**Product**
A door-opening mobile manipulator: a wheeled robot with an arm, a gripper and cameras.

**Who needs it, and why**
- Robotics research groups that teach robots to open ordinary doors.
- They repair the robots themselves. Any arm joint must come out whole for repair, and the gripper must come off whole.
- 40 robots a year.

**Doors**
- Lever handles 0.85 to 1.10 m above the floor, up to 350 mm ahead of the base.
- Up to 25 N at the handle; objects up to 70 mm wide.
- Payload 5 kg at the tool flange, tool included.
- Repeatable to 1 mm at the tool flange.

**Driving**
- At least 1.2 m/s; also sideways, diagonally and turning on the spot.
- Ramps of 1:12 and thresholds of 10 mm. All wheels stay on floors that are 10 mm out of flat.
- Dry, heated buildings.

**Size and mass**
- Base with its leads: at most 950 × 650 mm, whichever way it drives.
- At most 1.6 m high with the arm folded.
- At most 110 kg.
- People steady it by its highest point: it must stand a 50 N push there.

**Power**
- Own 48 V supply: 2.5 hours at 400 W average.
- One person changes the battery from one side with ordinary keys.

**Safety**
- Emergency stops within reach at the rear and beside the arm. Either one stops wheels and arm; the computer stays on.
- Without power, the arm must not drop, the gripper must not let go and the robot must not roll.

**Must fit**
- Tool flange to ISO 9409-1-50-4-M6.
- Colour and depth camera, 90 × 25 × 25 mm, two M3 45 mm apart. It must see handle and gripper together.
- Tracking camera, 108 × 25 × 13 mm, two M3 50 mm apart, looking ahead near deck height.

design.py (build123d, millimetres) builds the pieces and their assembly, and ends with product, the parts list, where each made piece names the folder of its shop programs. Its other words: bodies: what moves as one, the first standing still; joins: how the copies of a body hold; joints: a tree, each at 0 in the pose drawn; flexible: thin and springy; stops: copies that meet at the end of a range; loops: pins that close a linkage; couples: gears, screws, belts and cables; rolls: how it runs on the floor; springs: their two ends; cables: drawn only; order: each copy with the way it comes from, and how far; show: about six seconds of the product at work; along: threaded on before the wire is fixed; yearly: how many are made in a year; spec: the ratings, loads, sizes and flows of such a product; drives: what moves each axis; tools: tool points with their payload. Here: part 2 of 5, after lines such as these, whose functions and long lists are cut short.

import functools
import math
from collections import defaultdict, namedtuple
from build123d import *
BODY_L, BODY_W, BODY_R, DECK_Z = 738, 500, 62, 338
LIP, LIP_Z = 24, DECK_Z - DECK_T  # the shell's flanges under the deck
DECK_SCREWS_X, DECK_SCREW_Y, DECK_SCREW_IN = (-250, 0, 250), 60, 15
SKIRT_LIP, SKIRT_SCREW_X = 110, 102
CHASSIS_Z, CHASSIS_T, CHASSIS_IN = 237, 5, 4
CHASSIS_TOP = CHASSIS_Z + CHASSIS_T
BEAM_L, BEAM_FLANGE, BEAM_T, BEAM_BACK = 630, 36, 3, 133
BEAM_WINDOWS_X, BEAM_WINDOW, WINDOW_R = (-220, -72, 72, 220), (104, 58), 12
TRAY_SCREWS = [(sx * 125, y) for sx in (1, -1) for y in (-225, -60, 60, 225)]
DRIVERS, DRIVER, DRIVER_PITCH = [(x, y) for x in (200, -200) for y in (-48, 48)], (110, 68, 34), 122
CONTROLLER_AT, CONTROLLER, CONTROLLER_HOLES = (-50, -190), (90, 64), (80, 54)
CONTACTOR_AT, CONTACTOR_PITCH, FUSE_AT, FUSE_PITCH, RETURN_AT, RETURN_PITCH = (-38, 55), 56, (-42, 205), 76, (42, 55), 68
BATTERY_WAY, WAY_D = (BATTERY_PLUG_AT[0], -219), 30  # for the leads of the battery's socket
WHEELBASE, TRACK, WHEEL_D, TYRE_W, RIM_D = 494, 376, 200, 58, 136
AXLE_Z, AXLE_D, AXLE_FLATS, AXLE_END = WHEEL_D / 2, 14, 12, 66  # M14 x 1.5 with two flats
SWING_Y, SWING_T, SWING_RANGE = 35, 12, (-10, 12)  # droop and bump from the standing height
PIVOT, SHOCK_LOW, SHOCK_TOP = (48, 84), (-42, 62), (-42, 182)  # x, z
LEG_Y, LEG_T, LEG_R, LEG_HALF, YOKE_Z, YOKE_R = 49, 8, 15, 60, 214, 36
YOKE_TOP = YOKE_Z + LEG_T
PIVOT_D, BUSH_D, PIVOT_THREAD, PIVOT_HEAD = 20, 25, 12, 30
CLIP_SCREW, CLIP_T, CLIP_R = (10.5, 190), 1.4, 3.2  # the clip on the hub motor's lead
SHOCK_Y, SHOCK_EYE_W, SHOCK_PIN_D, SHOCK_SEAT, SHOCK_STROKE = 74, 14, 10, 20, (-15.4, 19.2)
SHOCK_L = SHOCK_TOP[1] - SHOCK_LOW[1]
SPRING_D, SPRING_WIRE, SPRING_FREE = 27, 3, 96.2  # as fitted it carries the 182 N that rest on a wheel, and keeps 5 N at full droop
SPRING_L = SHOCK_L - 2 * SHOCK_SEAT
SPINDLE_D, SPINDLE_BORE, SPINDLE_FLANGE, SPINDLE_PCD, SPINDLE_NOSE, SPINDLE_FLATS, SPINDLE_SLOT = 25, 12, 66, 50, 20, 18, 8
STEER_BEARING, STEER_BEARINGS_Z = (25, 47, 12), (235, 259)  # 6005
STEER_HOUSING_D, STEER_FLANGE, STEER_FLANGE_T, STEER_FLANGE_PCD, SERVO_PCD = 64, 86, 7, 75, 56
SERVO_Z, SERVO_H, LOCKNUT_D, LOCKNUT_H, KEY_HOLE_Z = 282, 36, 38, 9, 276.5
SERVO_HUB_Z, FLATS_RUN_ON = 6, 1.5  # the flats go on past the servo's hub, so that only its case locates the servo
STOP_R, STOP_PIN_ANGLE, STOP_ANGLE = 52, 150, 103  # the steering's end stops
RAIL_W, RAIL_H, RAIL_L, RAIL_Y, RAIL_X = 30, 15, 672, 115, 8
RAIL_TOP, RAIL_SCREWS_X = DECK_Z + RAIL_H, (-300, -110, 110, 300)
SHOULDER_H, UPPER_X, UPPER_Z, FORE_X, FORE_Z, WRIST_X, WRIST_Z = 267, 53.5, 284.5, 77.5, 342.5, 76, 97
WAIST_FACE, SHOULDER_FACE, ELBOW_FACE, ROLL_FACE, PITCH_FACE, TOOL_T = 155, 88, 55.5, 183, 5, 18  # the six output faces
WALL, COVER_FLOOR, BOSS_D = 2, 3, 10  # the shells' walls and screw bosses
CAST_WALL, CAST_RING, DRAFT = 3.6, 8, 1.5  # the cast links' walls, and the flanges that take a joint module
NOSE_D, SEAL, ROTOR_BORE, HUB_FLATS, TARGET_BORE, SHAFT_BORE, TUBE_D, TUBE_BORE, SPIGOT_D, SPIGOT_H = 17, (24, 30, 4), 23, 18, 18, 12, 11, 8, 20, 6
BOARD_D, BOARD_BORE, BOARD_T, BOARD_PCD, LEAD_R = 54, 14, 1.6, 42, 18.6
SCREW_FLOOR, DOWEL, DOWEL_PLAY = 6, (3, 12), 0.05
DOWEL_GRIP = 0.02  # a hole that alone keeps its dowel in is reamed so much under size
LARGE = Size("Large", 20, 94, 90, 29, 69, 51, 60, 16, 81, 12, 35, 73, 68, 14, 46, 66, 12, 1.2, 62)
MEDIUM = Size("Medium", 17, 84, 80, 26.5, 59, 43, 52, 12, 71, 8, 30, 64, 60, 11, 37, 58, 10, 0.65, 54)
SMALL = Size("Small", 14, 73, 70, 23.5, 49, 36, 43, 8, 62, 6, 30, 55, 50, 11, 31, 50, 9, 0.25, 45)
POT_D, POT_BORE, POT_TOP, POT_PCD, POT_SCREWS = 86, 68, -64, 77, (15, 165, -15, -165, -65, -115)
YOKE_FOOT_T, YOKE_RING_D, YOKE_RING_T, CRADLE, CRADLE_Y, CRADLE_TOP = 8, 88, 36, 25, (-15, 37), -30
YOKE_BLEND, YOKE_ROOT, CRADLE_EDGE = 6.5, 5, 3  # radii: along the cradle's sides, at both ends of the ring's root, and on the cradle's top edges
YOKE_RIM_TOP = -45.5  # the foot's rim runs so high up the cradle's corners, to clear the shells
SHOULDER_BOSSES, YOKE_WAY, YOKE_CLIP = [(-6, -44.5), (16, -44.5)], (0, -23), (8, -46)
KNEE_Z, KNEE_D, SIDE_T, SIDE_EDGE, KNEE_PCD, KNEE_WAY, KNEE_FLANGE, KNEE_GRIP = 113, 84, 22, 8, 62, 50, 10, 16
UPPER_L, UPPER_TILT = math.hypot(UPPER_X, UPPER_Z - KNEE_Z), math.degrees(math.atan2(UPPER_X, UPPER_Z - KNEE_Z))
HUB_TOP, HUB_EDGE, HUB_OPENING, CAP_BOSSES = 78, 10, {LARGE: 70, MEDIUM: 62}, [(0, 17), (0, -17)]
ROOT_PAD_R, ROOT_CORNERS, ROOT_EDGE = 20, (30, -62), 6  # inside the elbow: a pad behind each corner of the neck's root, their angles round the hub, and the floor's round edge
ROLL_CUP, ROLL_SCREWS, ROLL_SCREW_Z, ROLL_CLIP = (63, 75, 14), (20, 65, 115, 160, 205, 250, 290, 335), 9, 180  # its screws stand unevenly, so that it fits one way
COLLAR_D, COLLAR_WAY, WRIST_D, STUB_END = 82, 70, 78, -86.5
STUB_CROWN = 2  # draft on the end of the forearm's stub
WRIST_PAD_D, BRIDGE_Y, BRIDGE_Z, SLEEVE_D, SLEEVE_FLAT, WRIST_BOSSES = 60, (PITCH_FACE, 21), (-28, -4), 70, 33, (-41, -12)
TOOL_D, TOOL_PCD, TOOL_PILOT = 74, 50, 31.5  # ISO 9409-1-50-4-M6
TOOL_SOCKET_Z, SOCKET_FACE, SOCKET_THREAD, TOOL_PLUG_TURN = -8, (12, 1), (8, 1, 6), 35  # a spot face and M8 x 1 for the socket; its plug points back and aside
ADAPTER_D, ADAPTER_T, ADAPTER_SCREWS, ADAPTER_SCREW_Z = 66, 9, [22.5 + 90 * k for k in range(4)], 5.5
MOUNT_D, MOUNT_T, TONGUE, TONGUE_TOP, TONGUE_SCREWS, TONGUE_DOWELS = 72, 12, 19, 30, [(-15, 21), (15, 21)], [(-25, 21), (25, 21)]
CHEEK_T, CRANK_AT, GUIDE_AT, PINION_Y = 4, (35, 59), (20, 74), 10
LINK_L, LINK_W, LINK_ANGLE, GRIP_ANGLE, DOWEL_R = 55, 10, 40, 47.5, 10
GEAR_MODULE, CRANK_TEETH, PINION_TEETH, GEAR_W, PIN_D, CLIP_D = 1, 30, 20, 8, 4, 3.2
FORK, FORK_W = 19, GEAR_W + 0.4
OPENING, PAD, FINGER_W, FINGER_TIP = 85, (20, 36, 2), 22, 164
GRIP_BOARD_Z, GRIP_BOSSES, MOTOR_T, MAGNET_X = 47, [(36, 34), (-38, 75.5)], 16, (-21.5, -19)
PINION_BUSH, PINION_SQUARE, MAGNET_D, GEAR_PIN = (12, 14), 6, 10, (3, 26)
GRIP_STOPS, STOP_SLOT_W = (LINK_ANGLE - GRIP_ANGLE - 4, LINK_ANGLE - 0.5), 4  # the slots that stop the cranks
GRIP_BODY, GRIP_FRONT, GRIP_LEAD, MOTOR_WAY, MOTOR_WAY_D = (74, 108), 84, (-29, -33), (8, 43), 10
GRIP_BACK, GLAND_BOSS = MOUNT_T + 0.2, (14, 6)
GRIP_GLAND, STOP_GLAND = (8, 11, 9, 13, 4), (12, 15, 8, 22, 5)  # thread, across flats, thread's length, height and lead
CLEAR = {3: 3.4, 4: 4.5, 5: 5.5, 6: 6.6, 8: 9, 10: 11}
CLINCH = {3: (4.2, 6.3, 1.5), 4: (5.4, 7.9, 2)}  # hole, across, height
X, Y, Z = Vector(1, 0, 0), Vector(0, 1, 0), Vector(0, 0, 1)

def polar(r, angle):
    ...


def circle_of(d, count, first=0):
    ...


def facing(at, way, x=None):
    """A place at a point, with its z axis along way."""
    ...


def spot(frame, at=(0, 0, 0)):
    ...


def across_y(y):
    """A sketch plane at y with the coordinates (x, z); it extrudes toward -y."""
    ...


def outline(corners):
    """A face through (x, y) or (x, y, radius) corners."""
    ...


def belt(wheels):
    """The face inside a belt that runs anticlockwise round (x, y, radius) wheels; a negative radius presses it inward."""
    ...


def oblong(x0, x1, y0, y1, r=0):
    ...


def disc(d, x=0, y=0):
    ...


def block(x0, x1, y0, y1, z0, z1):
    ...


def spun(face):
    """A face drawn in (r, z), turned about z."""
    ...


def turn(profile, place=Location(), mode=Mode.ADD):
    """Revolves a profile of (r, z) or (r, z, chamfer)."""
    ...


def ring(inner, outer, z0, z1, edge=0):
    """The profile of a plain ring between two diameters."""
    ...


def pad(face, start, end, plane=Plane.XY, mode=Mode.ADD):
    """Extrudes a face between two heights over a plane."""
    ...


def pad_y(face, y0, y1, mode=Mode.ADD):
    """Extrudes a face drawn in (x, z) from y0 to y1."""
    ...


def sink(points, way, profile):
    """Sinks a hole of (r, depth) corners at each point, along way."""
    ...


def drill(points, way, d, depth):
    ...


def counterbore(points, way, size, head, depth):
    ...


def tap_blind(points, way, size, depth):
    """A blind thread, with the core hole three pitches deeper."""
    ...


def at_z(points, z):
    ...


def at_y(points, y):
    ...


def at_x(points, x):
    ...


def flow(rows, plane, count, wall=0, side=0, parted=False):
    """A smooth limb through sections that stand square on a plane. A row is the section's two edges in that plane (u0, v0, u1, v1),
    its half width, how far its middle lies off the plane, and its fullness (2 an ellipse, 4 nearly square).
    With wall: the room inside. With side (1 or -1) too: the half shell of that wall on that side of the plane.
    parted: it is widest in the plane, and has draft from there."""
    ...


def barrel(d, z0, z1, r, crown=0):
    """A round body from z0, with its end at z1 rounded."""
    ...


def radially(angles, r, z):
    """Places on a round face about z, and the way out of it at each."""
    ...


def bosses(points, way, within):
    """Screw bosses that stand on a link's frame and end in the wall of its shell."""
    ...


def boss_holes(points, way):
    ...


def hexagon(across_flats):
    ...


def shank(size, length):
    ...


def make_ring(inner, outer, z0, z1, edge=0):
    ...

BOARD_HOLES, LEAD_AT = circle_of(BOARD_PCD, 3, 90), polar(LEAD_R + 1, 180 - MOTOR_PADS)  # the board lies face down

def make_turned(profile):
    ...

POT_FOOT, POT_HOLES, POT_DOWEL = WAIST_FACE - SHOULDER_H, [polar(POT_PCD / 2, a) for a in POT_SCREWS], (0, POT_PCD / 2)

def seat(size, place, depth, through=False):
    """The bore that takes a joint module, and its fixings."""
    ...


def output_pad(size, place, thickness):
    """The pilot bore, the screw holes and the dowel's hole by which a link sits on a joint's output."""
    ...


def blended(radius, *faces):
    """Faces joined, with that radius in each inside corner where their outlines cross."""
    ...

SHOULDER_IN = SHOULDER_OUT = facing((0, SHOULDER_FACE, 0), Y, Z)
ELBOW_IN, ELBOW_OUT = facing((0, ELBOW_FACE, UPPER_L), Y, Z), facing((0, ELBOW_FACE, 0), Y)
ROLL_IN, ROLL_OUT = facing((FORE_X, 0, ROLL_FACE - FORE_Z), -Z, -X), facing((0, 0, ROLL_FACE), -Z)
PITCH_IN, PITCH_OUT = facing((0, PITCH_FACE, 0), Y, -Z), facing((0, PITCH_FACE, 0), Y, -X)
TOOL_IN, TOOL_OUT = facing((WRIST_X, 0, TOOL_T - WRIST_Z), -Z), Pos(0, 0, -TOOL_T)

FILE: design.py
def make_shoulder_yoke():
    """Stands on the waist column and rings the shoulder module."""
    face, top = SHOULDER_FACE + LARGE.seat, POT_TOP + YOKE_FOOT_T
    back = face - YOKE_RING_T
    half = [(40, POT_TOP), (40, top), (CRADLE, top, YOKE_BLEND), (CRADLE, CRADLE_TOP, CRADLE_EDGE)]
    cradle = outline([*half, *((-x, *rest) for x, *rest in reversed(half))])
    with BuildPart() as yoke:
        pad_y(oblong(-50, 50, -80, 50), back, face)
        pad_y(oblong(-CRADLE, CRADLE, POT_TOP, CRADLE_TOP, CRADLE_EDGE), CRADLE_Y[0], back)
        fillet(yoke.faces().filter_by(Axis.Y).sort_by(Axis.Y)[1].inner_wires()[0].edges(), YOKE_ROOT)
        pad_y(blended(YOKE_BLEND, disc(YOKE_RING_D), oblong(-CRADLE, CRADLE, top, 0)), CRADLE_Y[0], face, Mode.INTERSECT)
        add(spun(outline([(YOKE_RING_D / 2, CRADLE_Y[1], YOKE_ROOT), (70, CRADLE_Y[1]), (70, face), (YOKE_RING_D / 2, face)])).moved(ALONG_Y), mode=Mode.SUBTRACT)
        pad_y(cradle, *CRADLE_Y)
        turn(ring(POT_D, 130, POT_TOP, YOKE_RIM_TOP), mode=Mode.SUBTRACT)
        turn([(0, POT_TOP - 2), (POT_BORE / 2 - 0.02, POT_TOP - 2, 0.5), (POT_BORE / 2 - 0.02, POT_TOP), (POT_D / 2, POT_TOP), (POT_D / 2, top), (0, top)])
        seat(LARGE, SHOULDER_IN, face - CRADLE_Y[0])
        drill(at_z(POT_HOLES, POT_TOP), Z, CLEAR[4], YOKE_FOOT_T)
        drill(at_z([POT_DOWEL], POT_TOP), Z, DOWEL[0] + DOWEL_PLAY, 5)
        drill(at_z([YOKE_WAY], top), -Z, 15, YOKE_FOOT_T + 2)
        tap_blind(at_y([YOKE_CLIP], CRADLE_Y[0]), Y, 3, 7)
        for side in (1, -1):
            tap_blind(at_x(SHOULDER_BOSSES, side * CRADLE), -X * side, 3, 6)
    return yoke.part


ROLL_CUP_PROFILE = [(SPIGOT_D / 2, 0, 0.5), (ROLL_CUP[1] / 2 - 0.02, 0, 0.3), (ROLL_CUP[1] / 2 - 0.02, ROLL_CUP[2], 0.6), (ROLL_CUP[0] / 2, ROLL_CUP[2], 0.5), (ROLL_CUP[0] / 2, SCREW_FLOOR), (SPIGOT_D / 2, SCREW_FLOOR, 0.5)]
ROLL_CLIP_AT = polar(MEDIUM.out_pcd / 2, ROLL_CLIP)


def make_roll_cup():
    """On the roll joint's output; the forearm slips over it and is screwed from outside."""
    with BuildPart() as cup:
        turn(ROLL_CUP_PROFILE)
        output_pad(MEDIUM, Location(), SCREW_FLOOR)
        drill(at_z([ROLL_CLIP_AT], 0), Z, 3, SCREW_FLOOR)
        for at, out in radially(ROLL_SCREWS, ROLL_CUP[1] / 2, ROLL_SCREW_Z):
            drill([at], -out, 4, (ROLL_CUP[1] - ROLL_CUP[0]) / 2 + 0.2)
    return cup.part


def make_wrist_frame():
    """A pad on the pitch output, and the sleeve that holds the tool module."""
    bottom = TOOL_T - WRIST_Z - SMALL.seat
    with BuildPart() as frame:
        pad_y(blended(6.5, disc(WRIST_PAD_D), oblong(0, WRIST_X, *BRIDGE_Z)), *BRIDGE_Y)
        pad(blended(4.5, disc(SLEEVE_D, WRIST_X, 0), oblong(36, WRIST_X, *BRIDGE_Y)), *BRIDGE_Z)
        pad(disc(SLEEVE_D, WRIST_X, 0), bottom, BRIDGE_Z[0])
        for side in (1, -1):
            add(block(0, 120, *sorted((side * SLEEVE_FLAT, side * 40)), bottom, 0), mode=Mode.SUBTRACT)
        seat(SMALL, TOOL_IN, -bottom)
        output_pad(SMALL, PITCH_OUT, BRIDGE_Y[1] - PITCH_FACE)
        drill([(WRIST_X, -SLEEVE_FLAT, z) for z in WRIST_BOSSES], Y, 3, 2 * SLEEVE_FLAT)
    return frame.part


TOOL_SCREWS, TOOL_PIN = circle_of(TOOL_PCD, 4, 45), (0, TOOL_PCD / 2)
TOOL_FLANGE = [(SPIGOT_D / 2, -TOOL_T, 0.5), (TOOL_D / 2, -TOOL_T, 0.5), (TOOL_D / 2, 0, 1), (TOOL_PILOT / 2, 0, 0.5), (TOOL_PILOT / 2, SPIGOT_H - TOOL_T), (SPIGOT_D / 2, SPIGOT_H - TOOL_T)]
TOOL_SOCKET = (0, SOCKET_FACE[1] - TOOL_D / 2, TOOL_SOCKET_Z)


def make_tool_flange():
    """ISO 9409-1-50-4-M6: pilot 31.5 H7, four M6 on 50, pin hole 6 H7."""
    with BuildPart() as flange:
        turn(TOOL_FLANGE)
        output_pad(SMALL, TOOL_OUT, TOOL_T)
        drill(at_z(TOOL_SCREWS, 0), -Z, 6, TOOL_T)
        drill(at_z([TOOL_PIN], 0), -Z, 6, 7)
        drill([TOOL_SOCKET], -Y, *SOCKET_FACE)
        drill([TOOL_SOCKET], Y, SOCKET_THREAD[0], SOCKET_THREAD[2])
        drill([TOOL_SOCKET], Y, SOCKET_THREAD[0] - SOCKET_THREAD[1], TOOL_D / 2)  # for its leads and their plug
    return flange.part


# ================================================================ gripper
ADAPTER = [(0, -4), (TOOL_PILOT / 2 - 0.04, -4, 0.5), (TOOL_PILOT / 2 - 0.04, 0), (ADAPTER_D / 2 - 0.02, 0, 0.3), (ADAPTER_D / 2 - 0.02, ADAPTER_T, 0.6), (0, ADAPTER_T)]
MOUNT = [(0, ADAPTER_T), (ADAPTER_D / 2, ADAPTER_T), (ADAPTER_D / 2, 0.3, 0.4), (MOUNT_D / 2, 0.3, 0.4), (MOUNT_D / 2, MOUNT_T, 0.5), (33, MOUNT_T), (33, TONGUE_TOP, 0.5), (0, TONGUE_TOP)]
ADAPTER_FLOOR, SUNK = ADAPTER_T - 3.6, 0.3  # SUNK: how far a countersunk head lies under a round face
COLLAR_SINK = 9 + 2 * SUNK
CHEEK_X, LINK_HALF = TONGUE / 2 + CHEEK_T, TONGUE / 2 - 0.2
GRIP_POSTS = [(y, GRIP_BOARD_Z + z) for y, z in BOARD_HOLES]
GRIP_MOTOR_SCREWS = [GRIP_POSTS[0], GRIP_POSTS[2], (0, GRIP_POSTS[2][1])]
REACH = polar(LINK_L, 90 - LINK_ANGLE)
KNUCKLE, FINGER_PIN = (tuple(a + b for a, b in zip(at, REACH)) for at in (CRANK_AT, GUIDE_AT))
PAD_Z = FINGER_TIP - 1 - PAD[1] / 2


def make_gripper_adapter():
    """Stays on the tool flange; the whole gripper slips over it and is screwed from outside."""
    with BuildPart() as adapter:
        turn(ADAPTER)
        counterbore(at_z(TOOL_SCREWS, ADAPTER_T), -Z, 6, ADAPTER_T - ADAPTER_FLOOR, ADAPTER_T)
        drill(at_z([TOOL_PIN], 0), Z, 6, ADAPTER_T)
        for at, out in radially(ADAPTER_SCREWS, ADAPTER_D / 2, ADAPTER_SCREW_Z):
            tap_blind([at], -out, 4, 7)
    return adapter.part


def collar_holes(places, depth):
    """For countersunk M4 screws through a round wall."""
    r = COLLAR_SINK / 2 + 1
    for at, out in places:
        sink([at + out], -out, [(r, 0), (CLEAR[4] / 2, r - CLEAR[4] / 2), (CLEAR[4] / 2, depth + 1.5)])


def make_gripper_mount():
    with BuildPart() as mount:
        turn(MOUNT)
        for side in (1, -1):
            add(block(*sorted((side * TONGUE / 2, side * 40)), -40, 40, MOUNT_T, TONGUE_TOP), mode=Mode.SUBTRACT)
        collar_holes(radially(ADAPTER_SCREWS, MOUNT_D / 2, ADAPTER_SCREW_Z), (MOUNT_D - ADAPTER_D) / 2)
        drill(at_x(TONGUE_SCREWS, -TONGUE / 2), X, 4, TONGUE)
        drill(at_x(TONGUE_DOWELS, -TONGUE / 2), X, 4 - DOWEL_GRIP, TONGUE)
    return mount.part


PINION_AT, IDLER_AT = ((side * PINION_Y, CRANK_AT[1]) for side in (1, -1))
CHEEK_PINS = [(s * y, z) for y, z in (CRANK_AT, GUIDE_AT) for s in (1, -1)] + [IDLER_AT]
CHEEK_THREADS = [*GRIP_POSTS, GRIP_MOTOR_SCREWS[2], *GRIP_BOSSES]
CHEEK_CORNERS = [(-31, MOUNT_T + 2, 3), (31, MOUNT_T + 2, 3), (47, 32, 6), (47, 80, 6), (-47, 80, 6), (-47, 32, 6)]


def stop_slots():
    """The ends of the cranks' spring pins run in these, and meet their ends 2 degrees beyond open."""
    arc = lambda side: Edge.make_three_point_arc(*(Vector(side * CRANK_AT[0], CRANK_AT[1]) + Vector(polar(DOWEL_R, 90 - side * angle)) for angle in (GRIP_STOPS[0], sum(GRIP_STOPS) / 2, GRIP_STOPS[1])))
    slots = [Face(Wire([arc(side)]).offset_2d(STOP_SLOT_W / 2)) for side in (1, -1)]
    return [slot if slot.normal_at().Z > 0 else -slot for slot in slots]


def make_gripper_cheek():
    """Drawn flat, in the gripper's (y, z)."""
    with BuildPart() as cheek:
        pad(outline(CHEEK_CORNERS), 0, CHEEK_T)
        for points, d in ((CHEEK_PINS, PIN_D), (TONGUE_DOWELS, 4 + DOWEL_PLAY), ([PINION_AT], PINION_BUSH[1])):
            sink(at_z(points, CHEEK_T), -Z, [(d / 2 + 0.3, 0), (d / 2, 0.3), (d / 2, CHEEK_T)])
        drill(at_z(CHEEK_THREADS, 0), Z, 3, CHEEK_T)
        drill(at_z(TONGUE_SCREWS, 0), Z, CLEAR[4], CHEEK_T)
        drill(at_z([MOTOR_WAY], 0), Z, MOTOR_WAY_D, CHEEK_T)
        for slot in stop_slots():
            pad(slot, 0, CHEEK_T, mode=Mode.SUBTRACT)
    return cheek.part


def make_finger_link():
    """Crank and guide link alike: forked at both ends; z runs along it."""
    with BuildPart() as link:
        pad(belt([(0, 0, LINK_W / 2), (0, LINK_L, LINK_W / 2)]), -LINK_HALF, LINK_HALF, Plane.YZ)
        for z0, z1 in ((-20, FORK), (LINK_L - FORK, LINK_L + 20)):
            pad_y(oblong(-FORK_W / 2, FORK_W / 2, z0, z1, 3.2), -LINK_W, LINK_W, Mode.SUBTRACT)
        drill(at_x([(0, 0), (0, LINK_L)], -LINK_HALF), X, PIN_D, TONGUE)
        drill(at_x([(0, DOWEL_R)], -LINK_HALF), X, GEAR_PIN[0], TONGUE)
    return link.part


def make_finger():
    face, heel = OPENING / 2 + PAD[2], FINGER_TIP - PAD[1] - 3
    with BuildPart() as finger:
        pad(belt([(*KNUCKLE, 5.5), (face + 9, FINGER_TIP - 5, 5), (face + 1, FINGER_TIP - 1, 1), (face + 3, heel - 4, 3), (*FINGER_PIN, 5.5)]), -FINGER_W / 2, FINGER_W / 2, Plane.YZ)
        for side in (1, -1):
            add(block(*sorted((side * GEAR_W / 2, side * FINGER_W)), 0, 100, 0, heel), mode=Mode.SUBTRACT)
        drill(at_x([KNUCKLE, FINGER_PIN], -GEAR_W / 2), X, PIN_D, GEAR_W)
    return finger.part


def make_finger_pad():
    with BuildPart() as rubber:
        pad(oblong(-PAD[0] / 2, PAD[0] / 2, -PAD[1] / 2, PAD[1] / 2, 2), 0, PAD[2])
    return rubber.part


GEAR_BACKLASH = 0.08


def involute_teeth(teeth):
    """Module 1, 20 degrees, with a tooth on +x."""
    pitch = GEAR_MODULE * teeth / 2
    base, tip, root = pitch * math.cos(math.radians(20)), pitch + GEAR_MODULE, pitch - 1.25 * GEAR_MODULE
    roll = lambda r: math.degrees(math.tan(a := math.acos(base / r)) - a)
    half = lambda r: math.degrees((math.pi * GEAR_MODULE - 2 * GEAR_BACKLASH) / 4 / pitch) + roll(pitch) - roll(max(r, base))
    radii, edges = [max(base, root), pitch + 0.1, tip], []
    for k in range(teeth):
        middle = 360 * k / teeth
        up, down = ([polar(r, middle + s * half(r)) for r in radii[::-s]] for s in (-1, 1))
        start, end = polar(root, middle - half(root)), polar(root, middle + half(root))
        edges += [Edge.make_line(start, up[0]), Edge.make_three_point_arc(*up), Edge.make_line(up[-1], down[0]), Edge.make_three_point_arc(*down), Edge.make_line(down[-1], end),
                  Edge.make_line(end, polar(root, middle + 360 / teeth - half(root)))]
    return Face(Wire(edges))


CRANK_GEAR = ring(PIN_D, GEAR_MODULE * (CRANK_TEETH + 2), -GEAR_W / 2, GEAR_W / 2)
GEAR_PHASE = 90 / CRANK_TEETH  # the spring pin stands a quarter pitch off a tooth, so that one gear serves both cranks


def make_crank_gear():
    with BuildPart() as gear:
        pad(involute_teeth(CRANK_TEETH), -GEAR_W / 2, GEAR_W / 2)
        drill([(0, 0, -GEAR_W / 2)], Z, PIN_D, GEAR_W)
        drill([(*polar(DOWEL_R, -GEAR_PHASE), -GEAR_W / 2)], Z, GEAR_PIN[0], GEAR_W)
    return gear.part


PINION_JOURNAL = PINION_BUSH[0] / 2 - 0.02


def pinion_profile(driven, tip=GEAR_MODULE * (PINION_TEETH + 2) / 2):
    """The driven one has a journal in each cheek and a recess for the magnet; the idler runs on a pin."""
    hub, bore = (PINION_BUSH[1] / 2, PINION_SQUARE / 2) if driven else (5, PIN_D / 2)
    middle = [(hub, -LINK_HALF, 0.3), (hub, -GEAR_W / 2, 0.6), (tip, -GEAR_W / 2), (tip, GEAR_W / 2), (hub, GEAR_W / 2, 0.6), (hub, LINK_HALF, 0.3)]
    if not driven:
        return [(bore, -LINK_HALF), *middle, (bore, LINK_HALF)]
    floor, recess, end = MAGNET_X[1], MAGNET_D / 2 + 0.03, CHEEK_X - 0.2
    return [(bore, floor), (recess, floor), (recess, floor - 1), (PINION_JOURNAL, floor - 1, 0.3), (PINION_JOURNAL, -LINK_HALF), *middle, (PINION_JOURNAL, LINK_HALF), (PINION_JOURNAL, end, 0.4), (bore, end)]


def make_pinion(driven):
    with BuildPart() as pinion:
        turn(pinion_profile(driven, GEAR_MODULE * PINION_TEETH / 2 - 2))
        pad(involute_teeth(PINION_TEETH), -GEAR_W / 2, GEAR_W / 2)
        pad(oblong(*[-PINION_SQUARE / 2, PINION_SQUARE / 2] * 2, 0.5) if driven else disc(PIN_D), MAGNET_X[1], CHEEK_X, mode=Mode.SUBTRACT)
    return pinion.part


def pivot_pin_profile(grip):
    """With the groove of a DIN 6799 clip."""
    r, groove = PIN_D / 2 - 0.02, -grip - 0.1
    return [(0, 1), (3.25, 1, 0.3), (3.25, 0), (r, 0), (r, groove), (CLIP_D / 2, groove), (CLIP_D / 2, groove - 0.65), (r, groove - 0.65), (r, groove - 2, 0.3), (0, groove - 2)]


def make_gripper_motor():
    """A worm gearbox on the cheek, with its motor beside it; drawn flat like the cheek."""
    output, can_z = PINION_AT, GRIP_POSTS[2][1] + 7
    with BuildPart() as motor:
        pad(belt([(*GRIP_MOTOR_SCREWS[2], 5), (*GRIP_MOTOR_SCREWS[1], 5), (*output, 13), (*GRIP_MOTOR_SCREWS[0], 5)]), 0, MOTOR_T)
        turn(ring(0, 20, 0, 38, 1), facing((-4, can_z, 10.5), -X))
        drill(at_z(GRIP_MOTOR_SCREWS, 0), Z, CLEAR[3], MOTOR_T)
        drill([(*output, 0)], Z, 8.1, 12)
    return motor.part


def make_gripper_motor_shaft():
    """Its square lies loose in the pinion, and passes on torque only."""
    with BuildPart() as shaft:
        turn(ring(0, 8, CHEEK_X + 0.1, CHEEK_X + 11.8))
        pad(oblong(*[0.06 - PINION_SQUARE / 2, PINION_SQUARE / 2 - 0.06] * 2, 0.5), -GEAR_W / 2, CHEEK_X + 0.1)
    return shaft.part


def make_gripper_board():
    with BuildPart() as board:
        pad(disc(BOARD_D), 0, BOARD_T)
        drill(at_z(BOARD_HOLES, 0), Z, 3.2, BOARD_T)
    return board.part


def gripper_body(inset):
    w, d, back, front = GRIP_BODY[1] / 2 - inset, GRIP_BODY[0] / 2 - inset, GRIP_BACK + inset, GRIP_FRONT - inset
    with BuildPart() as body:
        pad(outline([(inset - 38, back), (38 - inset, back), (w, 30 + inset / 2, 12), (w, front, 7 - inset), (-w, front, 7 - inset), (-w, 30 + inset / 2, 12)]), -d, d, Plane.YZ)
        pad(oblong(-d, d, -w - 0.5, w + 0.5, 16 - inset), 0, 100, mode=Mode.INTERSECT)
    return body.part.solid()


def make_gripper_cover(side):
    skin, middle, room = (gripper_body(inset) for inset in (0, WALL / 2, WALL))
    points = at_x(GRIP_BOSSES, side * CHEEK_X)
    with BuildPart() as cover:
        add(skin)
        add(room, mode=Mode.SUBTRACT)
        add(block(*sorted((side * 0.1, side * 50)), -70, 70, 0, 100), mode=Mode.INTERSECT)
        drill([(0, 0, 0)], Z, MOUNT_D - 4, MOUNT_T + WALL + 1)
        for y0, y1 in ((8, 70), (-70, -8)):
            add(block(-LINK_HALF - 0.7, LINK_HALF + 0.7, y0, y1, 66, 100), mode=Mode.SUBTRACT)  # the links' windows
        if side < 0:
            pad(disc(GLAND_BOSS[0], *GRIP_LEAD), GRIP_BACK, GRIP_BACK + GLAND_BOSS[1])
            drill([(*GRIP_LEAD, GRIP_BACK)], Z, GRIP_GLAND[0] + 0.4, GLAND_BOSS[1])
        add(bosses(points, X * side, middle))
        boss_holes(points, X * side)
    return cover.part


TOOL_PLUG, TOOL_PLUG_PLACE = (32, 23), facing(TOOL_SOCKET, -Y, Rot(0, -TOOL_PLUG_TURN, 0).z_axis.direction * -1)


def make_tool_plug():
    """An angled M8 plug on its socket; z points out of the flange."""
    with BuildPart() as plug:
        turn([*shank(SOCKET_THREAD[0], SOCKET_THREAD[2] - 1), (SOCKET_THREAD[0] / 2, 0), (5, 0), (5, 12, 0.5), (4.2, 12), (4.2, 24), (0, 24)])
        turn([(0, -5), (5, -5, 1.5), (5, 20), (3, TOOL_PLUG[0]), (0, TOOL_PLUG[0])], facing((0, 0, TOOL_PLUG[1]), X))
    return plug.part


def make_foot_socket(d):
    """A round socket of that thread, with its plug."""
    r = d / 2
    return make_turned([(0, -8), (r, -8, 0.5), (r, 0), (r + 2, 0), (r + 2, 3), (r + 0.5, 3), (r + 0.5, 6), (r + 1.5, 6), (r + 1.5, 16, 0.6), (r - 0.5, 16), (r - 0.5, 28), (r / 2 + 0.5, 34), (0, 34)])


def make_gland(size, across_flats, thread_l, height, bore):
    """Its thread points to -z."""
    r = across_flats / 2
    with BuildPart() as gland:
        turn([*shank(size, thread_l), (size / 2, 0.25 * height), (r, 0.25 * height), (r, 0.8 * height), (bore / 2 + 1.5, height), (0, height)])
        pad(hexagon(across_flats), 0, 0.16 * height)
        pad(hexagon(across_flats), 0.3 * height, 0.7 * height)
        drill([(0, 0, -thread_l)], Z, bore, thread_l + height)
    return gland.part


# ================================================================ the arm's cast links, caps and shells
# The four cast links are in the temper T6: the foundry solution treats, quenches and ages them before they are machined
SIDE_VIEW = Plane((0, 0, 0), Y, X)  # (y, z), thickness along x
FRONT_VIEW = Plane((0, 0, 0), X, -Y)  # (x, z), thickness along -y
KNEE_PLACE = Pos(0, 0, KNEE_Z) * Rot(0, UPPER_TILT, 0)  # z runs from the knee to the elbow axis
SHOULDER_ROWS = [(46.5, -111.5, -46.5, -111.5, 46.5, 0, 2), (46, -86, -46, -84, 46, 0, 2), (46, -64, -46, -45, 46, 0, 2), (46.2, -56, -46.5, -6, 46.5, 0, 2.05),
                 (46.6, -52.5, -44, 24, 47, 0, 2.2), (47.2, -50.5, -30, 42, 47, 0, 2.25), (48, -48.8, -5, 47, 47, 0, 2.1), (49.2, -47.6, 23, 47, 47, 0, 2), (50.8, -47, 50.8, 47, 47, 0, 2)]
ELBOW_SEAT, ROLL_SEAT, PITCH_SEAT, COLLAR_TOP = ELBOW_FACE + MEDIUM.seat, ROLL_FACE - FORE_Z - MEDIUM.seat, PITCH_FACE + SMALL.seat, ROLL_FACE - 0.5
UPPER_ROWS = [(SHOULDER_FACE, 40, SHOULDER_FACE, -40, 40, 0, 2), (74, 40, 73, -40, 40, 0, 2), (60, 40.5, 52, -41, 41, 0, 2), (50, 42, 17, -42, 42, 0, 2), (45, 45, -16, -39, 43, 0, 2.1), (42.5, 49, -37, -20, 43, -1, 2.15),
              (40.5, 55, -43, 14, 43, -3, 2.1), (36, 71, -42, 56, 40, -6, 2.1), (27, 100, -41, 98, 36, -7, 2.3), (18, 121, -44, 141, 37, -4, 2.3), (15, 130, -49, 180, 41, -1, 2.15), (15, 133.5, -46, 206, 42, 0, 2.2),
              (16, 135.5, -30, 219, 42, 0, 2.2), (18, 137, -5, 221.7, 42, 0, 2.05), (ELBOW_SEAT, UPPER_L - 42, ELBOW_SEAT, UPPER_L + 42, 42, 0, 2)]
NECK_ROWS = [(36, ROLL_SEAT, 119, ROLL_SEAT, 41.5, 0, 2), (36, -100, 119, -100, 41.5, 0, 2), (36, -76, 119, -73, 41.5, 0, 2), (36.5, -63, 118, -50, 41.5, -2, 2.05), (36, -54, 109, -26, 40, -12, 2.4), (32, -47.5, 89, -4, 33, -30, 3),
             (22, -40, 63, 14, 24, -48, 3.1), (9, -31, 38, 21, 16, -59, 3.2), (0, -24, 20, 22, 13, -62, 3)]
FORE_ROWS = [(41, COLLAR_TOP, -41, COLLAR_TOP, 41, 0, 2), (41, 167, -41, 168, 41, 0, 2), (39, 152, -41.5, 162, 39.5, 0, 2.05), (29, 138, -42.5, 156, 37, 0, 2.2), (6, 128, -45, 150, 34, 0, 2.6), (-18, 116, -51, 138, 31, 0, 3),
             (-39, 99, -66, 115, 30, 0, 3.4), (-52, 76, -79, 85, 29, 0, 3.5), (-55, 49, -82, 51, 29, 0, 3.5), (-55, 10, -82, 10, 28, 0, 3.5)]

WRIST_ROWS = [(-2, -4, 2, 58, 36, 0, 2.8), (18, -5, 26, 57, 37.5, -1, 2.8), (38, -7, 48, 50, 37, -5, 2.8), (56, -13, 66, 41, 37, -9, 2.6), (74, -20, 82, 33, 35, -12, 2.3)]
shoulder_skin = functools.partial(flow, SHOULDER_ROWS, SIDE_VIEW, 26)
WRIST_DOME, TOOL_DOME, PITCH_RING, TOOL_RING = 60, 30, -9, 8  # the last two: where the shells leave the two wrist housings bare
STUB_NOTCH_Y, STUB_NOTCH_Z = -15, 18  # lets the wrist's shell pass the forearm's stub as it goes on; the wall keeps its thickness to the edge
STUB_NOTCH = [(0, -STUB_NOTCH_Z), (0, STUB_NOTCH_Z), (STUB_NOTCH_Y / 2, STUB_NOTCH_Z), (STUB_NOTCH_Y, STUB_NOTCH_Z / 2), (STUB_NOTCH_Y, -STUB_NOTCH_Z)]
ALONG_Y = facing((0, 0, 0), Y)
KNEE_HOLES, KNEE_DOWELS = circle_of(KNEE_PCD, 6), [polar(KNEE_PCD / 2, angle) for angle in (90, -30)]
SIDE_HOLES, SIDE_DOWELS = ([(x, KNEE_Z + z) for x, z in points] for points in (KNEE_HOLES, KNEE_DOWELS))
UPPER_HOLES, UPPER_DOWELS = ([(p.X, p.Z) for p in (spot(KNEE_PLACE.inverse(), (x, 0, z)) for x, z in points)] for points in (SIDE_HOLES, SIDE_DOWELS))
SIDE_TOP, PAD_CAST, ELBOW_RELIEF = SHOULDER_FACE + SIDE_T, SCREW_FLOOR + 1.5, MEDIUM.band + 3


def round_y(d, y0, y1, x=0, z=0):
    return Solid.make_cylinder(d / 2, y1 - y0, Plane((x, y0, z), X, Y))


def side_link_body(wall, start=SHOULDER_FACE):
    """The side link's outside, or with wall the room in it; its sides lean in from the inner face."""
    with BuildPart() as body:
        face = belt([(0, 0, LARGE.band / 2 - wall), (0, KNEE_Z, KNEE_D / 2 - wall)])
        extrude(across_y(start + wall) * face, SIDE_TOP - start - 2 * wall, dir=Y, taper=DRAFT)
        fillet(body.faces().sort_by(Axis.Y)[-1].edges(), SIDE_EDGE - wall)
        if wall:
            fillet(body.faces().sort_by(Axis.Y)[0].edges(), 3)
    return body.part.solid()


def side_link_room():
    """What the core leaves, but for its ways out."""
    with BuildPart() as room:
        add(side_link_body(CAST_WALL))
        pad_y(belt([(0, 0, LARGE.band / 2), (0, 1, LARGE.band / 2)]), SHOULDER_FACE, SHOULDER_FACE + PAD_CAST, Mode.SUBTRACT)
        for x, z in KNEE_HOLES:  # the knee's screws stand on posts; those near the wall are joined to it
            pad_y(belt([(x, KNEE_Z + z, 5.5), (1.5 * x, KNEE_Z + 1.5 * z, 10)]) if z > -1 else disc(11, x, KNEE_Z + z), SHOULDER_FACE, SIDE_TOP, Mode.SUBTRACT)
    return room.part.solid()


def hub(size, place, top):
    """A cast link's pad on a joint's output, with the opening over it through which its screws go in."""
    drill([spot(place, Z * SCREW_FLOOR)], Y, HUB_OPENING[size], top + 1 - place.position.Y - SCREW_FLOOR)
    output_pad(size, place, SCREW_FLOOR)
    drill([spot(place, p) for p in CAP_BOSSES], Y, 3, SCREW_FLOOR)


def make_side_link():
    """A closed box from the shoulder's output up to the knee of the upper arm."""
    with BuildPart() as link:
        add(side_link_body(0))
        add(side_link_room(), mode=Mode.SUBTRACT)
        add(round_y(KNEE_WAY, SHOULDER_FACE, SHOULDER_FACE + CAST_WALL + 1, z=KNEE_Z), mode=Mode.SUBTRACT)
        hub(LARGE, SHOULDER_OUT, SIDE_TOP)
        counterbore(at_y(SIDE_HOLES, SIDE_TOP), -Y, 4, SIDE_T - KNEE_GRIP, SIDE_T)
        drill(at_y(SIDE_DOWELS, SHOULDER_FACE), Y, 4 + DOWEL_PLAY, CAST_WALL + 1)
    return link.part


@functools.cache
def upper_arm_body(wall):
    return flow(UPPER_ROWS, SIDE_VIEW, 30, wall, parted=True)


def upper_arm_room():
    return upper_arm_body(CAST_WALL).cut(block(-60, 60, SHOULDER_FACE - KNEE_FLANGE, 120, -60, 60), round_y(MEDIUM.band + 1, ELBOW_SEAT - CAST_RING, 40, z=UPPER_L))


def make_upper_arm():
    """One hollow casting from the knee to the flange that takes the elbow module."""
    with BuildPart() as link:
        add(upper_arm_body(0))
        add(upper_arm_room(), mode=Mode.SUBTRACT)
        add(round_y(KNEE_WAY, SHOULDER_FACE - KNEE_FLANGE - 1, SHOULDER_FACE + 1), mode=Mode.SUBTRACT)
        drill(at_y(UPPER_HOLES, SHOULDER_FACE), -Y, 4, KNEE_FLANGE + 0.5)
        drill(at_y(UPPER_DOWELS, SHOULDER_FACE), -Y, 4 - DOWEL_GRIP, KNEE_FLANGE + 0.5)
        seat(MEDIUM, ELBOW_IN, CAST_RING + 0.5, through=True)
    return link.part


@functools.cache
def elbow_body(wall):
    """The forearm's tube and neck, and the hub on the elbow's output; it keeps clear of the elbow module."""
    under = ELBOW_FACE + 1
    neck = flow(NECK_ROWS, FRONT_VIEW, 24, wall).cut(round_y(ELBOW_RELIEF + 2 * wall, -60, under + wall))
    body = neck.fuse(barrel(MEDIUM.band - 2 * wall, under + wall, HUB_TOP - wall, HUB_EDGE - wall).moved(ALONG_Y))
    return body.cut(round_y(MEDIUM.band, 0, ELBOW_FACE + PAD_CAST), block(0, 150, -60, 60, -200, ROLL_SEAT + CAST_RING)) if wall else body.fuse(round_y(MEDIUM.race + 3, ELBOW_FACE, under + 1))


def elbow_room():
    """The hub's thick floor runs on into the neck, and two pads back the neck's corners; the leads pass between them."""
    with BuildPart() as room:
        add(elbow_body(CAST_WALL))
        add(barrel(ELBOW_RELIEF + 2 * CAST_WALL, 0, ELBOW_FACE + PAD_CAST, ROOT_EDGE).moved(ALONG_Y), mode=Mode.SUBTRACT)
        with Locations(*at_y([polar(ELBOW_RELIEF / 2, angle) for angle in ROOT_CORNERS], ELBOW_FACE)):
            Sphere(ROOT_PAD_R, rotation=(0, 0, 180), mode=Mode.SUBTRACT)
    return room.part.solid()


def make_elbow():
    """One hollow casting from the elbow's output to the flange that takes the roll module."""
    with BuildPart() as link:
        add(elbow_body(0))
        add(elbow_room(), mode=Mode.SUBTRACT)
        hub(MEDIUM, ELBOW_OUT, HUB_TOP)
        seat(MEDIUM, ROLL_IN, CAST_RING + 0.5, through=True)
    return link.part


COLLAR_END = ROLL_FACE - ROLL_CUP[2]
COLLAR_SCREWS = [(spot(ROLL_OUT, at), spot(ROLL_OUT, out) - ROLL_OUT.position) for at, out in radially(ROLL_SCREWS, COLLAR_D / 2, ROLL_SCREW_Z)]


@functools.cache
def forearm_body(wall):
    stub = barrel(WRIST_D - 2 * wall, CAST_RING * bool(wall) - PITCH_SEAT, -STUB_END - wall, 10 - wall, STUB_CROWN).moved(facing((0, 0, 0), -Y))
    body = flow(FORE_ROWS, SIDE_VIEW, 24, wall, parted=True).fuse(stub)
    return body.cut(block(-60, 60, -60, 60, COLLAR_END - 3, 200)) if wall else body


def make_forearm():
    """One hollow casting, cranked from the roll output round to the stub that holds the wrist's pitch module."""
    with BuildPart() as link:
        add(forearm_body(0))
        add(forearm_body(CAST_WALL), mode=Mode.SUBTRACT)
        sink([(0, 0, COLLAR_TOP)], -Z, [(ROLL_CUP[1] / 2 + 0.5, 0), (ROLL_CUP[1] / 2, 0.5), (ROLL_CUP[1] / 2, COLLAR_TOP - COLLAR_END), (COLLAR_WAY / 2, COLLAR_TOP - COLLAR_END), (COLLAR_WAY / 2, COLLAR_TOP - COLLAR_END + 4)])
        collar_holes(COLLAR_SCREWS, (COLLAR_D - ROLL_CUP[1]) / 2)
        seat(SMALL, PITCH_IN, CAST_RING + 0.5, through=True)
    return link.part


def make_hub_cap(size, top):
    """Closes the opening over a joint's output; z = 0 is the output face."""
    r = HUB_OPENING[size] / 2 - 0.3
    with BuildPart() as cap:
        add(spun(outline([(0, top - WALL + 1), (r - WALL, top - WALL + 1), (r - WALL, top - 4), (r, top - 4), (r, top + 1, 1.5), (0, top + 1)])))
        for x, y in CAP_BOSSES:
            pad(disc(BOSS_D, x, y), SCREW_FLOOR, top)
        boss_holes(at_z(CAP_BOSSES, SCREW_FLOOR), Z)
    return cap.part


def make_shoulder_shell(side):
    points = at_x(SHOULDER_BOSSES, side * CRADLE)
    with BuildPart() as shell:
        add(shoulder_skin(WALL, side))
        add(bosses(points, X * side, shoulder_skin(WALL / 2)))
        boss_holes(points, X * side)
    return shell.part


@functools.cache
def wrist_body(wall):
    pitch = barrel(WRIST_D - 2 * wall, PITCH_RING - wall / 2, WRIST_DOME - wall, 24 - wall).moved(facing((0, 0, 0), Y))
    roll = barrel(WRIST_D - 2 * wall, TOOL_T - WRIST_Z + TOOL_RING - wall / 2, TOOL_DOME - wall, 27 - wall).moved(Pos(WRIST_X, 0, 0))
    return flow(WRIST_ROWS, Plane.XY, 6, wall).fuse(pitch, roll)


def make_wrist_shell(side):
    points, gap = [(WRIST_X, side * SLEEVE_FLAT, z) for z in WRIST_BOSSES], 0.1 * side
    with BuildPart() as shell:
        add(wrist_body(0))
        add(wrist_body(WALL), mode=Mode.SUBTRACT)
        add(bosses(points, Y * side, barrel(WRIST_D - WALL, -60, 10, 5).moved(Pos(WRIST_X, 0, 0))))
        seam = [(36.7 - gap, -90), (140, -90), (140, 90), (36.7 - gap, 90), (36.7 - gap, 18 - gap), (39.3 - gap, 18 - gap), (39.3 - gap, gap - 18), (36.7 - gap, gap - 18)]
        pad_y(outline(seam), -60, gap, Mode.SUBTRACT if side > 0 else Mode.INTERSECT)
        if side > 0:
            pad_y(belt([(0, 0, 31), (42, BRIDGE_Z[0] + 14, 15)]), -20, 4, Mode.SUBTRACT)  # lets the frame's bridge pass
        else:
            pad(outline(STUB_NOTCH), 0, WRIST_X, Plane.YZ, Mode.SUBTRACT)
        boss_holes(points, Y * side)
    return shell.part


# ================================================================ wheel corner
def make_wheel_leg():
    """One bent plate: the yoke over the tyre, and the leg down its inner side."""
    bend_y, bend_z, out = LEG_Y - LEG_R, YOKE_Z - LEG_R, LEG_R + LEG_T
    with BuildPart() as leg:
        pad(outline(YOKE_CORNERS), YOKE_Z, YOKE_TOP)
        pad(outline([(bend_y, YOKE_Z), (LEG_Y, YOKE_Z, LEG_R), (LEG_Y, bend_z), (LEG_Y + LEG_T, bend_z), (LEG_Y + LEG_T, YOKE_TOP, out), (bend_y, YOKE_TOP)]), -LEG_HALF, LEG_HALF, Plane.YZ)
        pad_y(outline(LEG_CORNERS), LEG_Y, LEG_Y + LEG_T)
        drill(at_z(SPINDLE_HOLES, YOKE_Z), Z, 6, LEG_T)
        drill(at_z([STOP_PIN], YOKE_Z), Z, 8, LEG_T)
        drill(at_y([SHOCK_TOP], LEG_Y), Y, 6, LEG_T)
        drill(at_y([PIVOT], LEG_Y), Y, PIVOT_THREAD, LEG_T)
        drill(at_y([CLIP_SCREW], LEG_Y), Y, 4, LEG_T)
    return leg.part


def make_mirrored_wheel_leg():
    with BuildPart() as leg:
        add(mirror(make_wheel_leg(), Plane.YZ, mode=Mode.PRIVATE))
    return leg.part


SPINDLE_HOLES, STOP_PIN = circle_of(SPINDLE_PCD, 4, 45), polar(STOP_R, STOP_PIN_ANGLE)
STOP_SCREWS = [polar(STOP_R, STOP_PIN_ANGLE + s * STOP_ANGLE) for s in (1, -1)]
YOKE_CORNERS = [(LEG_HALF, LEG_Y - LEG_R), (-LEG_HALF, LEG_Y - LEG_R), (-LEG_HALF, 8, 15), (-26, -YOKE_R, 20), (26, -YOKE_R, 20), (LEG_HALF, 8, 15)]
LEG_CORNERS = [(-LEG_HALF, YOKE_Z - LEG_R), (-LEG_HALF, SHOCK_TOP[1] - 16, 10), (8, SHOCK_TOP[1] - 22, 40), (PIVOT[0] - 16, PIVOT[1] - 20, 14), (PIVOT[0] + 20, PIVOT[1] - 20, 14),
               (PIVOT[0] + 20, PIVOT[1] + 40, 60), (LEG_HALF, PIVOT[1] + 70, 60), (LEG_HALF, YOKE_Z - LEG_R)]


def axle_section(play=0):
    return (disc(AXLE_D + play) & oblong(-(AXLE_FLATS + play) / 2, (AXLE_FLATS + play) / 2, -20, 20)).face()


def swing_arm_outline():
    return belt([(*PIVOT, 20), (0, AXLE_Z, 18), (*SHOCK_LOW, 12), (4, AXLE_Z - 52, -30)])


def make_swing_arm():
    """Drawn flat, in the corner's (x, z)."""
    with BuildPart() as arm:
        pad(swing_arm_outline(), 0, SWING_T)
        pad(Pos(0, AXLE_Z) * axle_section(0.2), 0, SWING_T, mode=Mode.SUBTRACT)
        drill(at_z([PIVOT], 0), Z, BUSH_D, SWING_T)
        drill(at_z([SHOCK_LOW], 0), Z, 6, SWING_T)
    return arm.part


# Turned pieces along the corner's y, which is their z.
SWING_BACK, EYE_Y = SWING_Y + SWING_T, SHOCK_Y - SHOCK_EYE_W / 2 - 0.2
BUSH_END = SWING_Y - 0.6  # proud of the plate, so that the bush alone sets the end play
SWING_BUSH = [(PIVOT_D / 2, BUSH_END, 0.4), (BUSH_D / 2 + 0.035, BUSH_END, 0.6), (BUSH_D / 2 + 0.035, SWING_BACK), (PIVOT_HEAD / 2, SWING_BACK), (PIVOT_HEAD / 2, LEG_Y - 0.15, 0.3), (PIVOT_D / 2, LEG_Y - 0.15, 0.4)]
SWING_PIN = [(0, BUSH_END - 5.1), (PIVOT_HEAD / 2, BUSH_END - 5.1, 0.5), (PIVOT_HEAD / 2, BUSH_END - 0.1), (PIVOT_D / 2 - 0.05, BUSH_END - 0.1), (PIVOT_D / 2 - 0.05, LEG_Y, 0.5),
             (PIVOT_THREAD / 2 - 0.02, LEG_Y), (PIVOT_THREAD / 2 - 0.02, LEG_Y + 5), (PIVOT_THREAD / 2, LEG_Y + 5), (PIVOT_THREAD / 2, LEG_Y + 25, 1), (0, LEG_Y + 25)]
SLEEVE_END, PISTON = EYE_Y + SHOCK_EYE_W + 0.4, (-52, -45)


def make_swing_pin():
    with BuildPart() as pin:
        turn(SWING_PIN)
        pad(oblong(-12, 12, -20, 20), 0, 100, mode=Mode.INTERSECT)  # spanner flats
    return pin.part


def shock_sleeve_profile(start):
    return [(CLEAR[6] / 2, start), (8, start, 0.4), (8, EYE_Y, 0.4), (SHOCK_PIN_D / 2 - 0.03, EYE_Y), (SHOCK_PIN_D / 2 - 0.03, SLEEVE_END, 0.4), (CLEAR[6] / 2, SLEEVE_END)]


def damper_eye(z):
    pad_y(disc(20, 0, z), -SHOCK_EYE_W / 2, SHOCK_EYE_W / 2)
    drill([(0, -SHOCK_EYE_W, z)], Y, SHOCK_PIN_D, 2 * SHOCK_EYE_W)


def make_damper_body():
    with BuildPart() as body:
        turn([(0, -7), (6, -7), (6, 4 - SHOCK_SEAT), (14.5, 4 - SHOCK_SEAT, 1), (14.5, -SHOCK_SEAT), (9.5, -SHOCK_SEAT), (9.5, -76, 1), (4.05, -76), (4.05, PISTON[0] + SHOCK_STROKE[0]), (7.05, PISTON[0] + SHOCK_STROKE[0]), (7.05, PISTON[1] + SHOCK_STROKE[1]), (0, PISTON[1] + SHOCK_STROKE[1])])
        damper_eye(0)
    return body.part


def make_damper_rod():
    seat_z = SHOCK_SEAT - SHOCK_L
    with BuildPart() as rod:
        turn([(0, 7 - SHOCK_L), (6, 7 - SHOCK_L), (6, seat_z - 4), (14.5, seat_z - 4, 1), (14.5, seat_z), (9.5, seat_z), (9.5, seat_z + 4), (4, seat_z + 4), (4, PISTON[0]), (7, PISTON[0]), (7, PISTON[1]), (0, PISTON[1])])
        damper_eye(-SHOCK_L)
    return rod.part


def make_coil_spring():
    return make_ring(SPRING_D - 2 * SPRING_WIRE, SPRING_D, 0, SPRING_L)


def make_hub_stator():
    """The hub motor's fixed part, with its hollow axle; z is the corner's y."""
    with BuildPart() as stator:
        turn([(0, -20), (11, -20), (11, -15), (54, -15), (54, 15), (11, 15), (11, SWING_Y), (AXLE_D / 2, SWING_Y), (AXLE_D / 2, AXLE_END, 1), (3.5, AXLE_END), (3.5, 10), (0, 10)])
        for side in (1, -1):
            add(block(*sorted((side * AXLE_FLATS / 2, side * 10)), -10, 10, SWING_Y, 70), mode=Mode.SUBTRACT)
    return stator.part


def make_hub_rotor():
    r, w = RIM_D / 2, TYRE_W / 2
    with BuildPart() as hub:
        turn([(0, -w - 14), (17, -w - 14, 1.5), (17, -w - 12), (r - 24, -w - 10), (r - 18, -w - 6), (r - 3, -w - 4), (r, 1 - w), (r, w - 1), (r - 4, w - 1), (r - 4, w - 4), (20, w - 2), (20, w + 1), (11.1, w + 1),
              (11.1, 15.3), (54.5, 15.3), (54.5, -15.3), (11.1, -15.3), (11.1, -20.3), (0, -20.3)])
        drill(at_z(circle_of(RIM_D - 22, 6, 30), -w - 8), Z, 9, 7)
    return hub.part


def make_tyre():
    r, w = WHEEL_D / 2, TYRE_W / 2
    with BuildPart() as tyre:
        add(spun(outline([(RIM_D / 2, 2 - w), (RIM_D / 2 + 8, -w, 10), (r, -w, 21), (r, w, 21), (RIM_D / 2 + 8, w, 10), (RIM_D / 2, w - 2)])))
        for z in (-11, 11):
            turn(ring(WHEEL_D - 5, WHEEL_D + 2, z - 1.2, z + 1.2), mode=Mode.SUBTRACT)
    return tyre.part


FLANGE_TOP, BEARING_TOP, SPINDLE_TOP = YOKE_TOP + 10, STEER_BEARINGS_Z[1] + STEER_BEARING[2], SERVO_Z + SERVO_H - 2
SPINDLE_SEAT = SPINDLE_D / 2 + 0.003  # k5
FLATS_Z = SERVO_Z + SERVO_HUB_Z - FLATS_RUN_ON
SPINDLE = [(SPINDLE_BORE / 2, YOKE_TOP, 1), (SPINDLE_FLANGE / 2, YOKE_TOP, 0.5), (SPINDLE_FLANGE / 2, FLANGE_TOP, 0.5), (15.5, FLANGE_TOP), (15.5, STEER_BEARINGS_Z[0]), (SPINDLE_SEAT, STEER_BEARINGS_Z[0]),
           (SPINDLE_SEAT, BEARING_TOP - 3), (SPINDLE_D / 2, BEARING_TOP - 3), (SPINDLE_D / 2, SERVO_Z - 1, 1), (SPINDLE_NOSE / 2 - 0.02, SERVO_Z - 1), (SPINDLE_NOSE / 2 - 0.02, SPINDLE_TOP, 0.5), (SPINDLE_BORE / 2, SPINDLE_TOP, 1)]


def make_steering_spindle():
    """Hollow, for the hub motor's lead; M25 x 1.5 for a KMK 5 locknut."""
    with BuildPart() as spindle:
        turn(SPINDLE)
        add(block(-SPINDLE_SLOT / 2, SPINDLE_SLOT / 2, 0, 40, YOKE_TOP, YOKE_TOP + SPINDLE_SLOT), mode=Mode.SUBTRACT)
        for side in (1, -1):
            add(block(*sorted((side * (SPINDLE_FLATS / 2 - 0.02), side * 15)), -15, 15, FLATS_Z, SPINDLE_TOP), mode=Mode.SUBTRACT)
        counterbore(at_z(SPINDLE_HOLES, FLANGE_TOP), -Z, 6, 6, 10)
    return spindle.part


STEER_SEAT, STEER_LAND = STEER_BEARING[1] / 2 - 0.006, STEER_BEARINGS_Z[0] + STEER_BEARING[2]
# The upper bearing is pressed in; the lower one comes on the spindle and slides into an H7 seat.
STEER_HOUSING = [(STEER_BEARING[1] / 2, STEER_BEARINGS_Z[0] - 1, 0.5), (STEER_HOUSING_D / 2, STEER_BEARINGS_Z[0] - 1, 0.5), (STEER_HOUSING_D / 2, CHASSIS_TOP), (STEER_FLANGE / 2, CHASSIS_TOP, 0.5), (STEER_FLANGE / 2, CHASSIS_TOP + STEER_FLANGE_T, 0.5),
                 (STEER_HOUSING_D / 2, CHASSIS_TOP + STEER_FLANGE_T), (STEER_HOUSING_D / 2, SERVO_Z, 0.5), (STEER_SEAT, SERVO_Z, 0.5), (STEER_SEAT, STEER_BEARINGS_Z[1]), (21, STEER_BEARINGS_Z[1]), (21, STEER_LAND), (STEER_BEARING[1] / 2, STEER_LAND)]
STEER_SPACER = ring(SPINDLE_D + 0.2, 31, STEER_LAND, STEER_BEARINGS_Z[1], 0.3)  # as long as the housing's land: the locknut is drawn tight on it, past the balls
STEER_HOLES, SERVO_HOLES = circle_of(STEER_FLANGE_PCD, 4), circle_of(SERVO_PCD, 4, 45)


def make_steering_housing():
    with BuildPart() as housing:
        turn(STEER_HOUSING)
        drill(at_z(STEER_HOLES, CHASSIS_TOP), Z, CLEAR[5], STEER_FLANGE_T)
        tap_blind(at_z(SERVO_HOLES, SERVO_Z), -Z, 4, 10)
        drill([(0, STEER_HOUSING_D / 2, KEY_HOLE_Z)], -Y, 6, 10)  # lets a key reach the locknut's grub screw
    return housing.part


def make_steering_servo():
    """A right-angle gearbox with a hollow output, and its motor along +x."""
    with BuildPart() as servo:
        turn(ring(34.2, 78, 0, SERVO_H))
        turn([(0, 20), (17, 20), (17, 50), (18, 50), (18, 128, 2), (0, 128)], facing((0, 0, SERVO_H / 2), X))
        drill(at_z(SERVO_HOLES, 0), Z, CLEAR[4], SERVO_H)
    return servo.part


def make_servo_output():
    with BuildPart() as hub:
        turn(ring(0, 34, SERVO_HUB_Z, SERVO_H - 1))
        pad((disc(SPINDLE_NOSE) & oblong(-SPINDLE_FLATS / 2, SPINDLE_FLATS / 2, -20, 20)).face(), 0, SERVO_H, mode=Mode.SUBTRACT)
    return hub.part


def make_locknut():
    with BuildPart() as nut:
        turn([(SPINDLE_D / 2, 0), (15.5, 0), (LOCKNUT_D / 2, 2), (LOCKNUT_D / 2, LOCKNUT_H), (SPINDLE_D / 2, LOCKNUT_H)])
        with PolarLocations(LOCKNUT_D / 2, 4):
            Box(4, 5, 3 * LOCKNUT_H, mode=Mode.SUBTRACT)
    return nut.part


# ================================================================ chassis and body
CORNERS = {"front left": (1, 1), "front right": (1, -1), "rear left": (-1, 1), "rear right": (-1, -1)}


def corner_place(sx, sy):
    return Pos(sx * WHEELBASE / 2, sy * TRACK / 2, 0) * Rot(0, 0, 180 * (sy > 0))


def at_corners(points):
    """Neighbouring corners are mirror images: the front arms lead and the rear ones trail, so the body stays level when it brakes."""
    return [tuple((corner_place(sx, sy) * Pos(sx * sy * x, y)).position)[:2] for sx, sy in CORNERS.values() for x, y in points]


def ears(at, pitch):
    return [(at[0] + s * pitch / 2, at[1]) for s in (1, -1)]


CONTROLLER_POSTS = [(sx * CONTROLLER_HOLES[0] / 2, sy * CONTROLLER_HOLES[1] / 2) for sx in (1, -1) for sy in (1, -1)]
CONTROLLER_PLACE = Pos(*CONTROLLER_AT, CHASSIS_TOP + 10) * Rot(0, 0, -90)  # behind the right shell; the fuses lie behind the left
UNITS = (("Corner driver", DRIVERS, DRIVER_PITCH), ("Contactor", [CONTACTOR_AT], CONTACTOR_PITCH), ("Fuse box", [FUSE_AT], FUSE_PITCH), ("Return bar", [RETURN_AT], RETURN_PITCH))
CHASSIS_THREADS = {3: [tuple(spot(CONTROLLER_PLACE, p))[:2] for p in CONTROLLER_POSTS], 4: [p for _, spots, pitch in UNITS for at in spots for p in ears(at, pitch)],
                   5: at_corners(STEER_HOLES + STOP_SCREWS) + TRAY_SCREWS}


def body_outline(inset):
    return oblong(inset - BODY_L / 2, BODY_L / 2 - inset, inset - BODY_W / 2, BODY_W / 2 - inset, BODY_R - inset)


def chassis_windows():
    return [oblong(-95, 95, -85, 15, 15), oblong(15, 95, 152, 228, 15)]


def make_chassis_plate():
    with BuildPart() as plate:
        pad(body_outline(CHASSIS_IN), 0, CHASSIS_T)
        for window in chassis_windows():
            pad(window, 0, CHASSIS_T, mode=Mode.SUBTRACT)
        drill(at_z(at_corners([(0, 0)]), 0), Z, STEER_HOUSING_D + 0.5, CHASSIS_T)
        drill(at_z([BATTERY_WAY], 0), Z, WAY_D, CHASSIS_T)
        for size, points in CHASSIS_THREADS.items():
            drill(at_z(points, 0), Z, size, CHASSIS_T)
    return plate.part


BEAM_H, BEAM_NUTS = LIP_Z - CHASSIS_TOP, [(x, RAIL_Y - BEAM_BACK) for x in RAIL_SCREWS_X]


def beam_windows():
    length, height = BEAM_WINDOW
    return [oblong(x - length / 2, x + length / 2, (BEAM_H - height) / 2, (BEAM_H + height) / 2, WINDOW_R) for x in BEAM_WINDOWS_X]


def make_chassis_beam():
    """A channel that opens toward -y; y = 0 is its back."""
    t, w = BEAM_T, BEAM_FLANGE
    with BuildPart() as beam:
        pad(outline([(-w, 0), (0, 0, 2 * t), (0, BEAM_H, 2 * t), (-w, BEAM_H), (-w, BEAM_H - t), (-t, BEAM_H - t, t), (-t, t, t), (-w, t)]), -BEAM_L / 2, BEAM_L / 2, Plane.YZ)
        for window in beam_windows():
            pad_y(window, -t, 0, Mode.SUBTRACT)
        drill(at_z(BEAM_NUTS, BEAM_H), -Z, CLINCH[4][0], t)
    return beam.part


def make_window_grommet():
    """Lines a beam's window; drawn flat."""
    window = lambda out: oblong(*(s * (side / 2 + out) for side in BEAM_WINDOW for s in (-1, 1)), WINDOW_R + out)
    with BuildPart() as grommet:
        pad(window(1.2), -1.5, 0)
        pad(window(0.03), 0, BEAM_T)
        pad(window(1.2), BEAM_T, BEAM_T + 1.5)
        pad(window(-2), -2, BEAM_T + 2, mode=Mode.SUBTRACT)
    return grommet.part


SKIRT_SCREWS = [(sx * SKIRT_SCREW_X, sy * (BODY_W / 2 - DECK_SCREW_IN - 1)) for sx in (1, -1) for sy in (1, -1)]
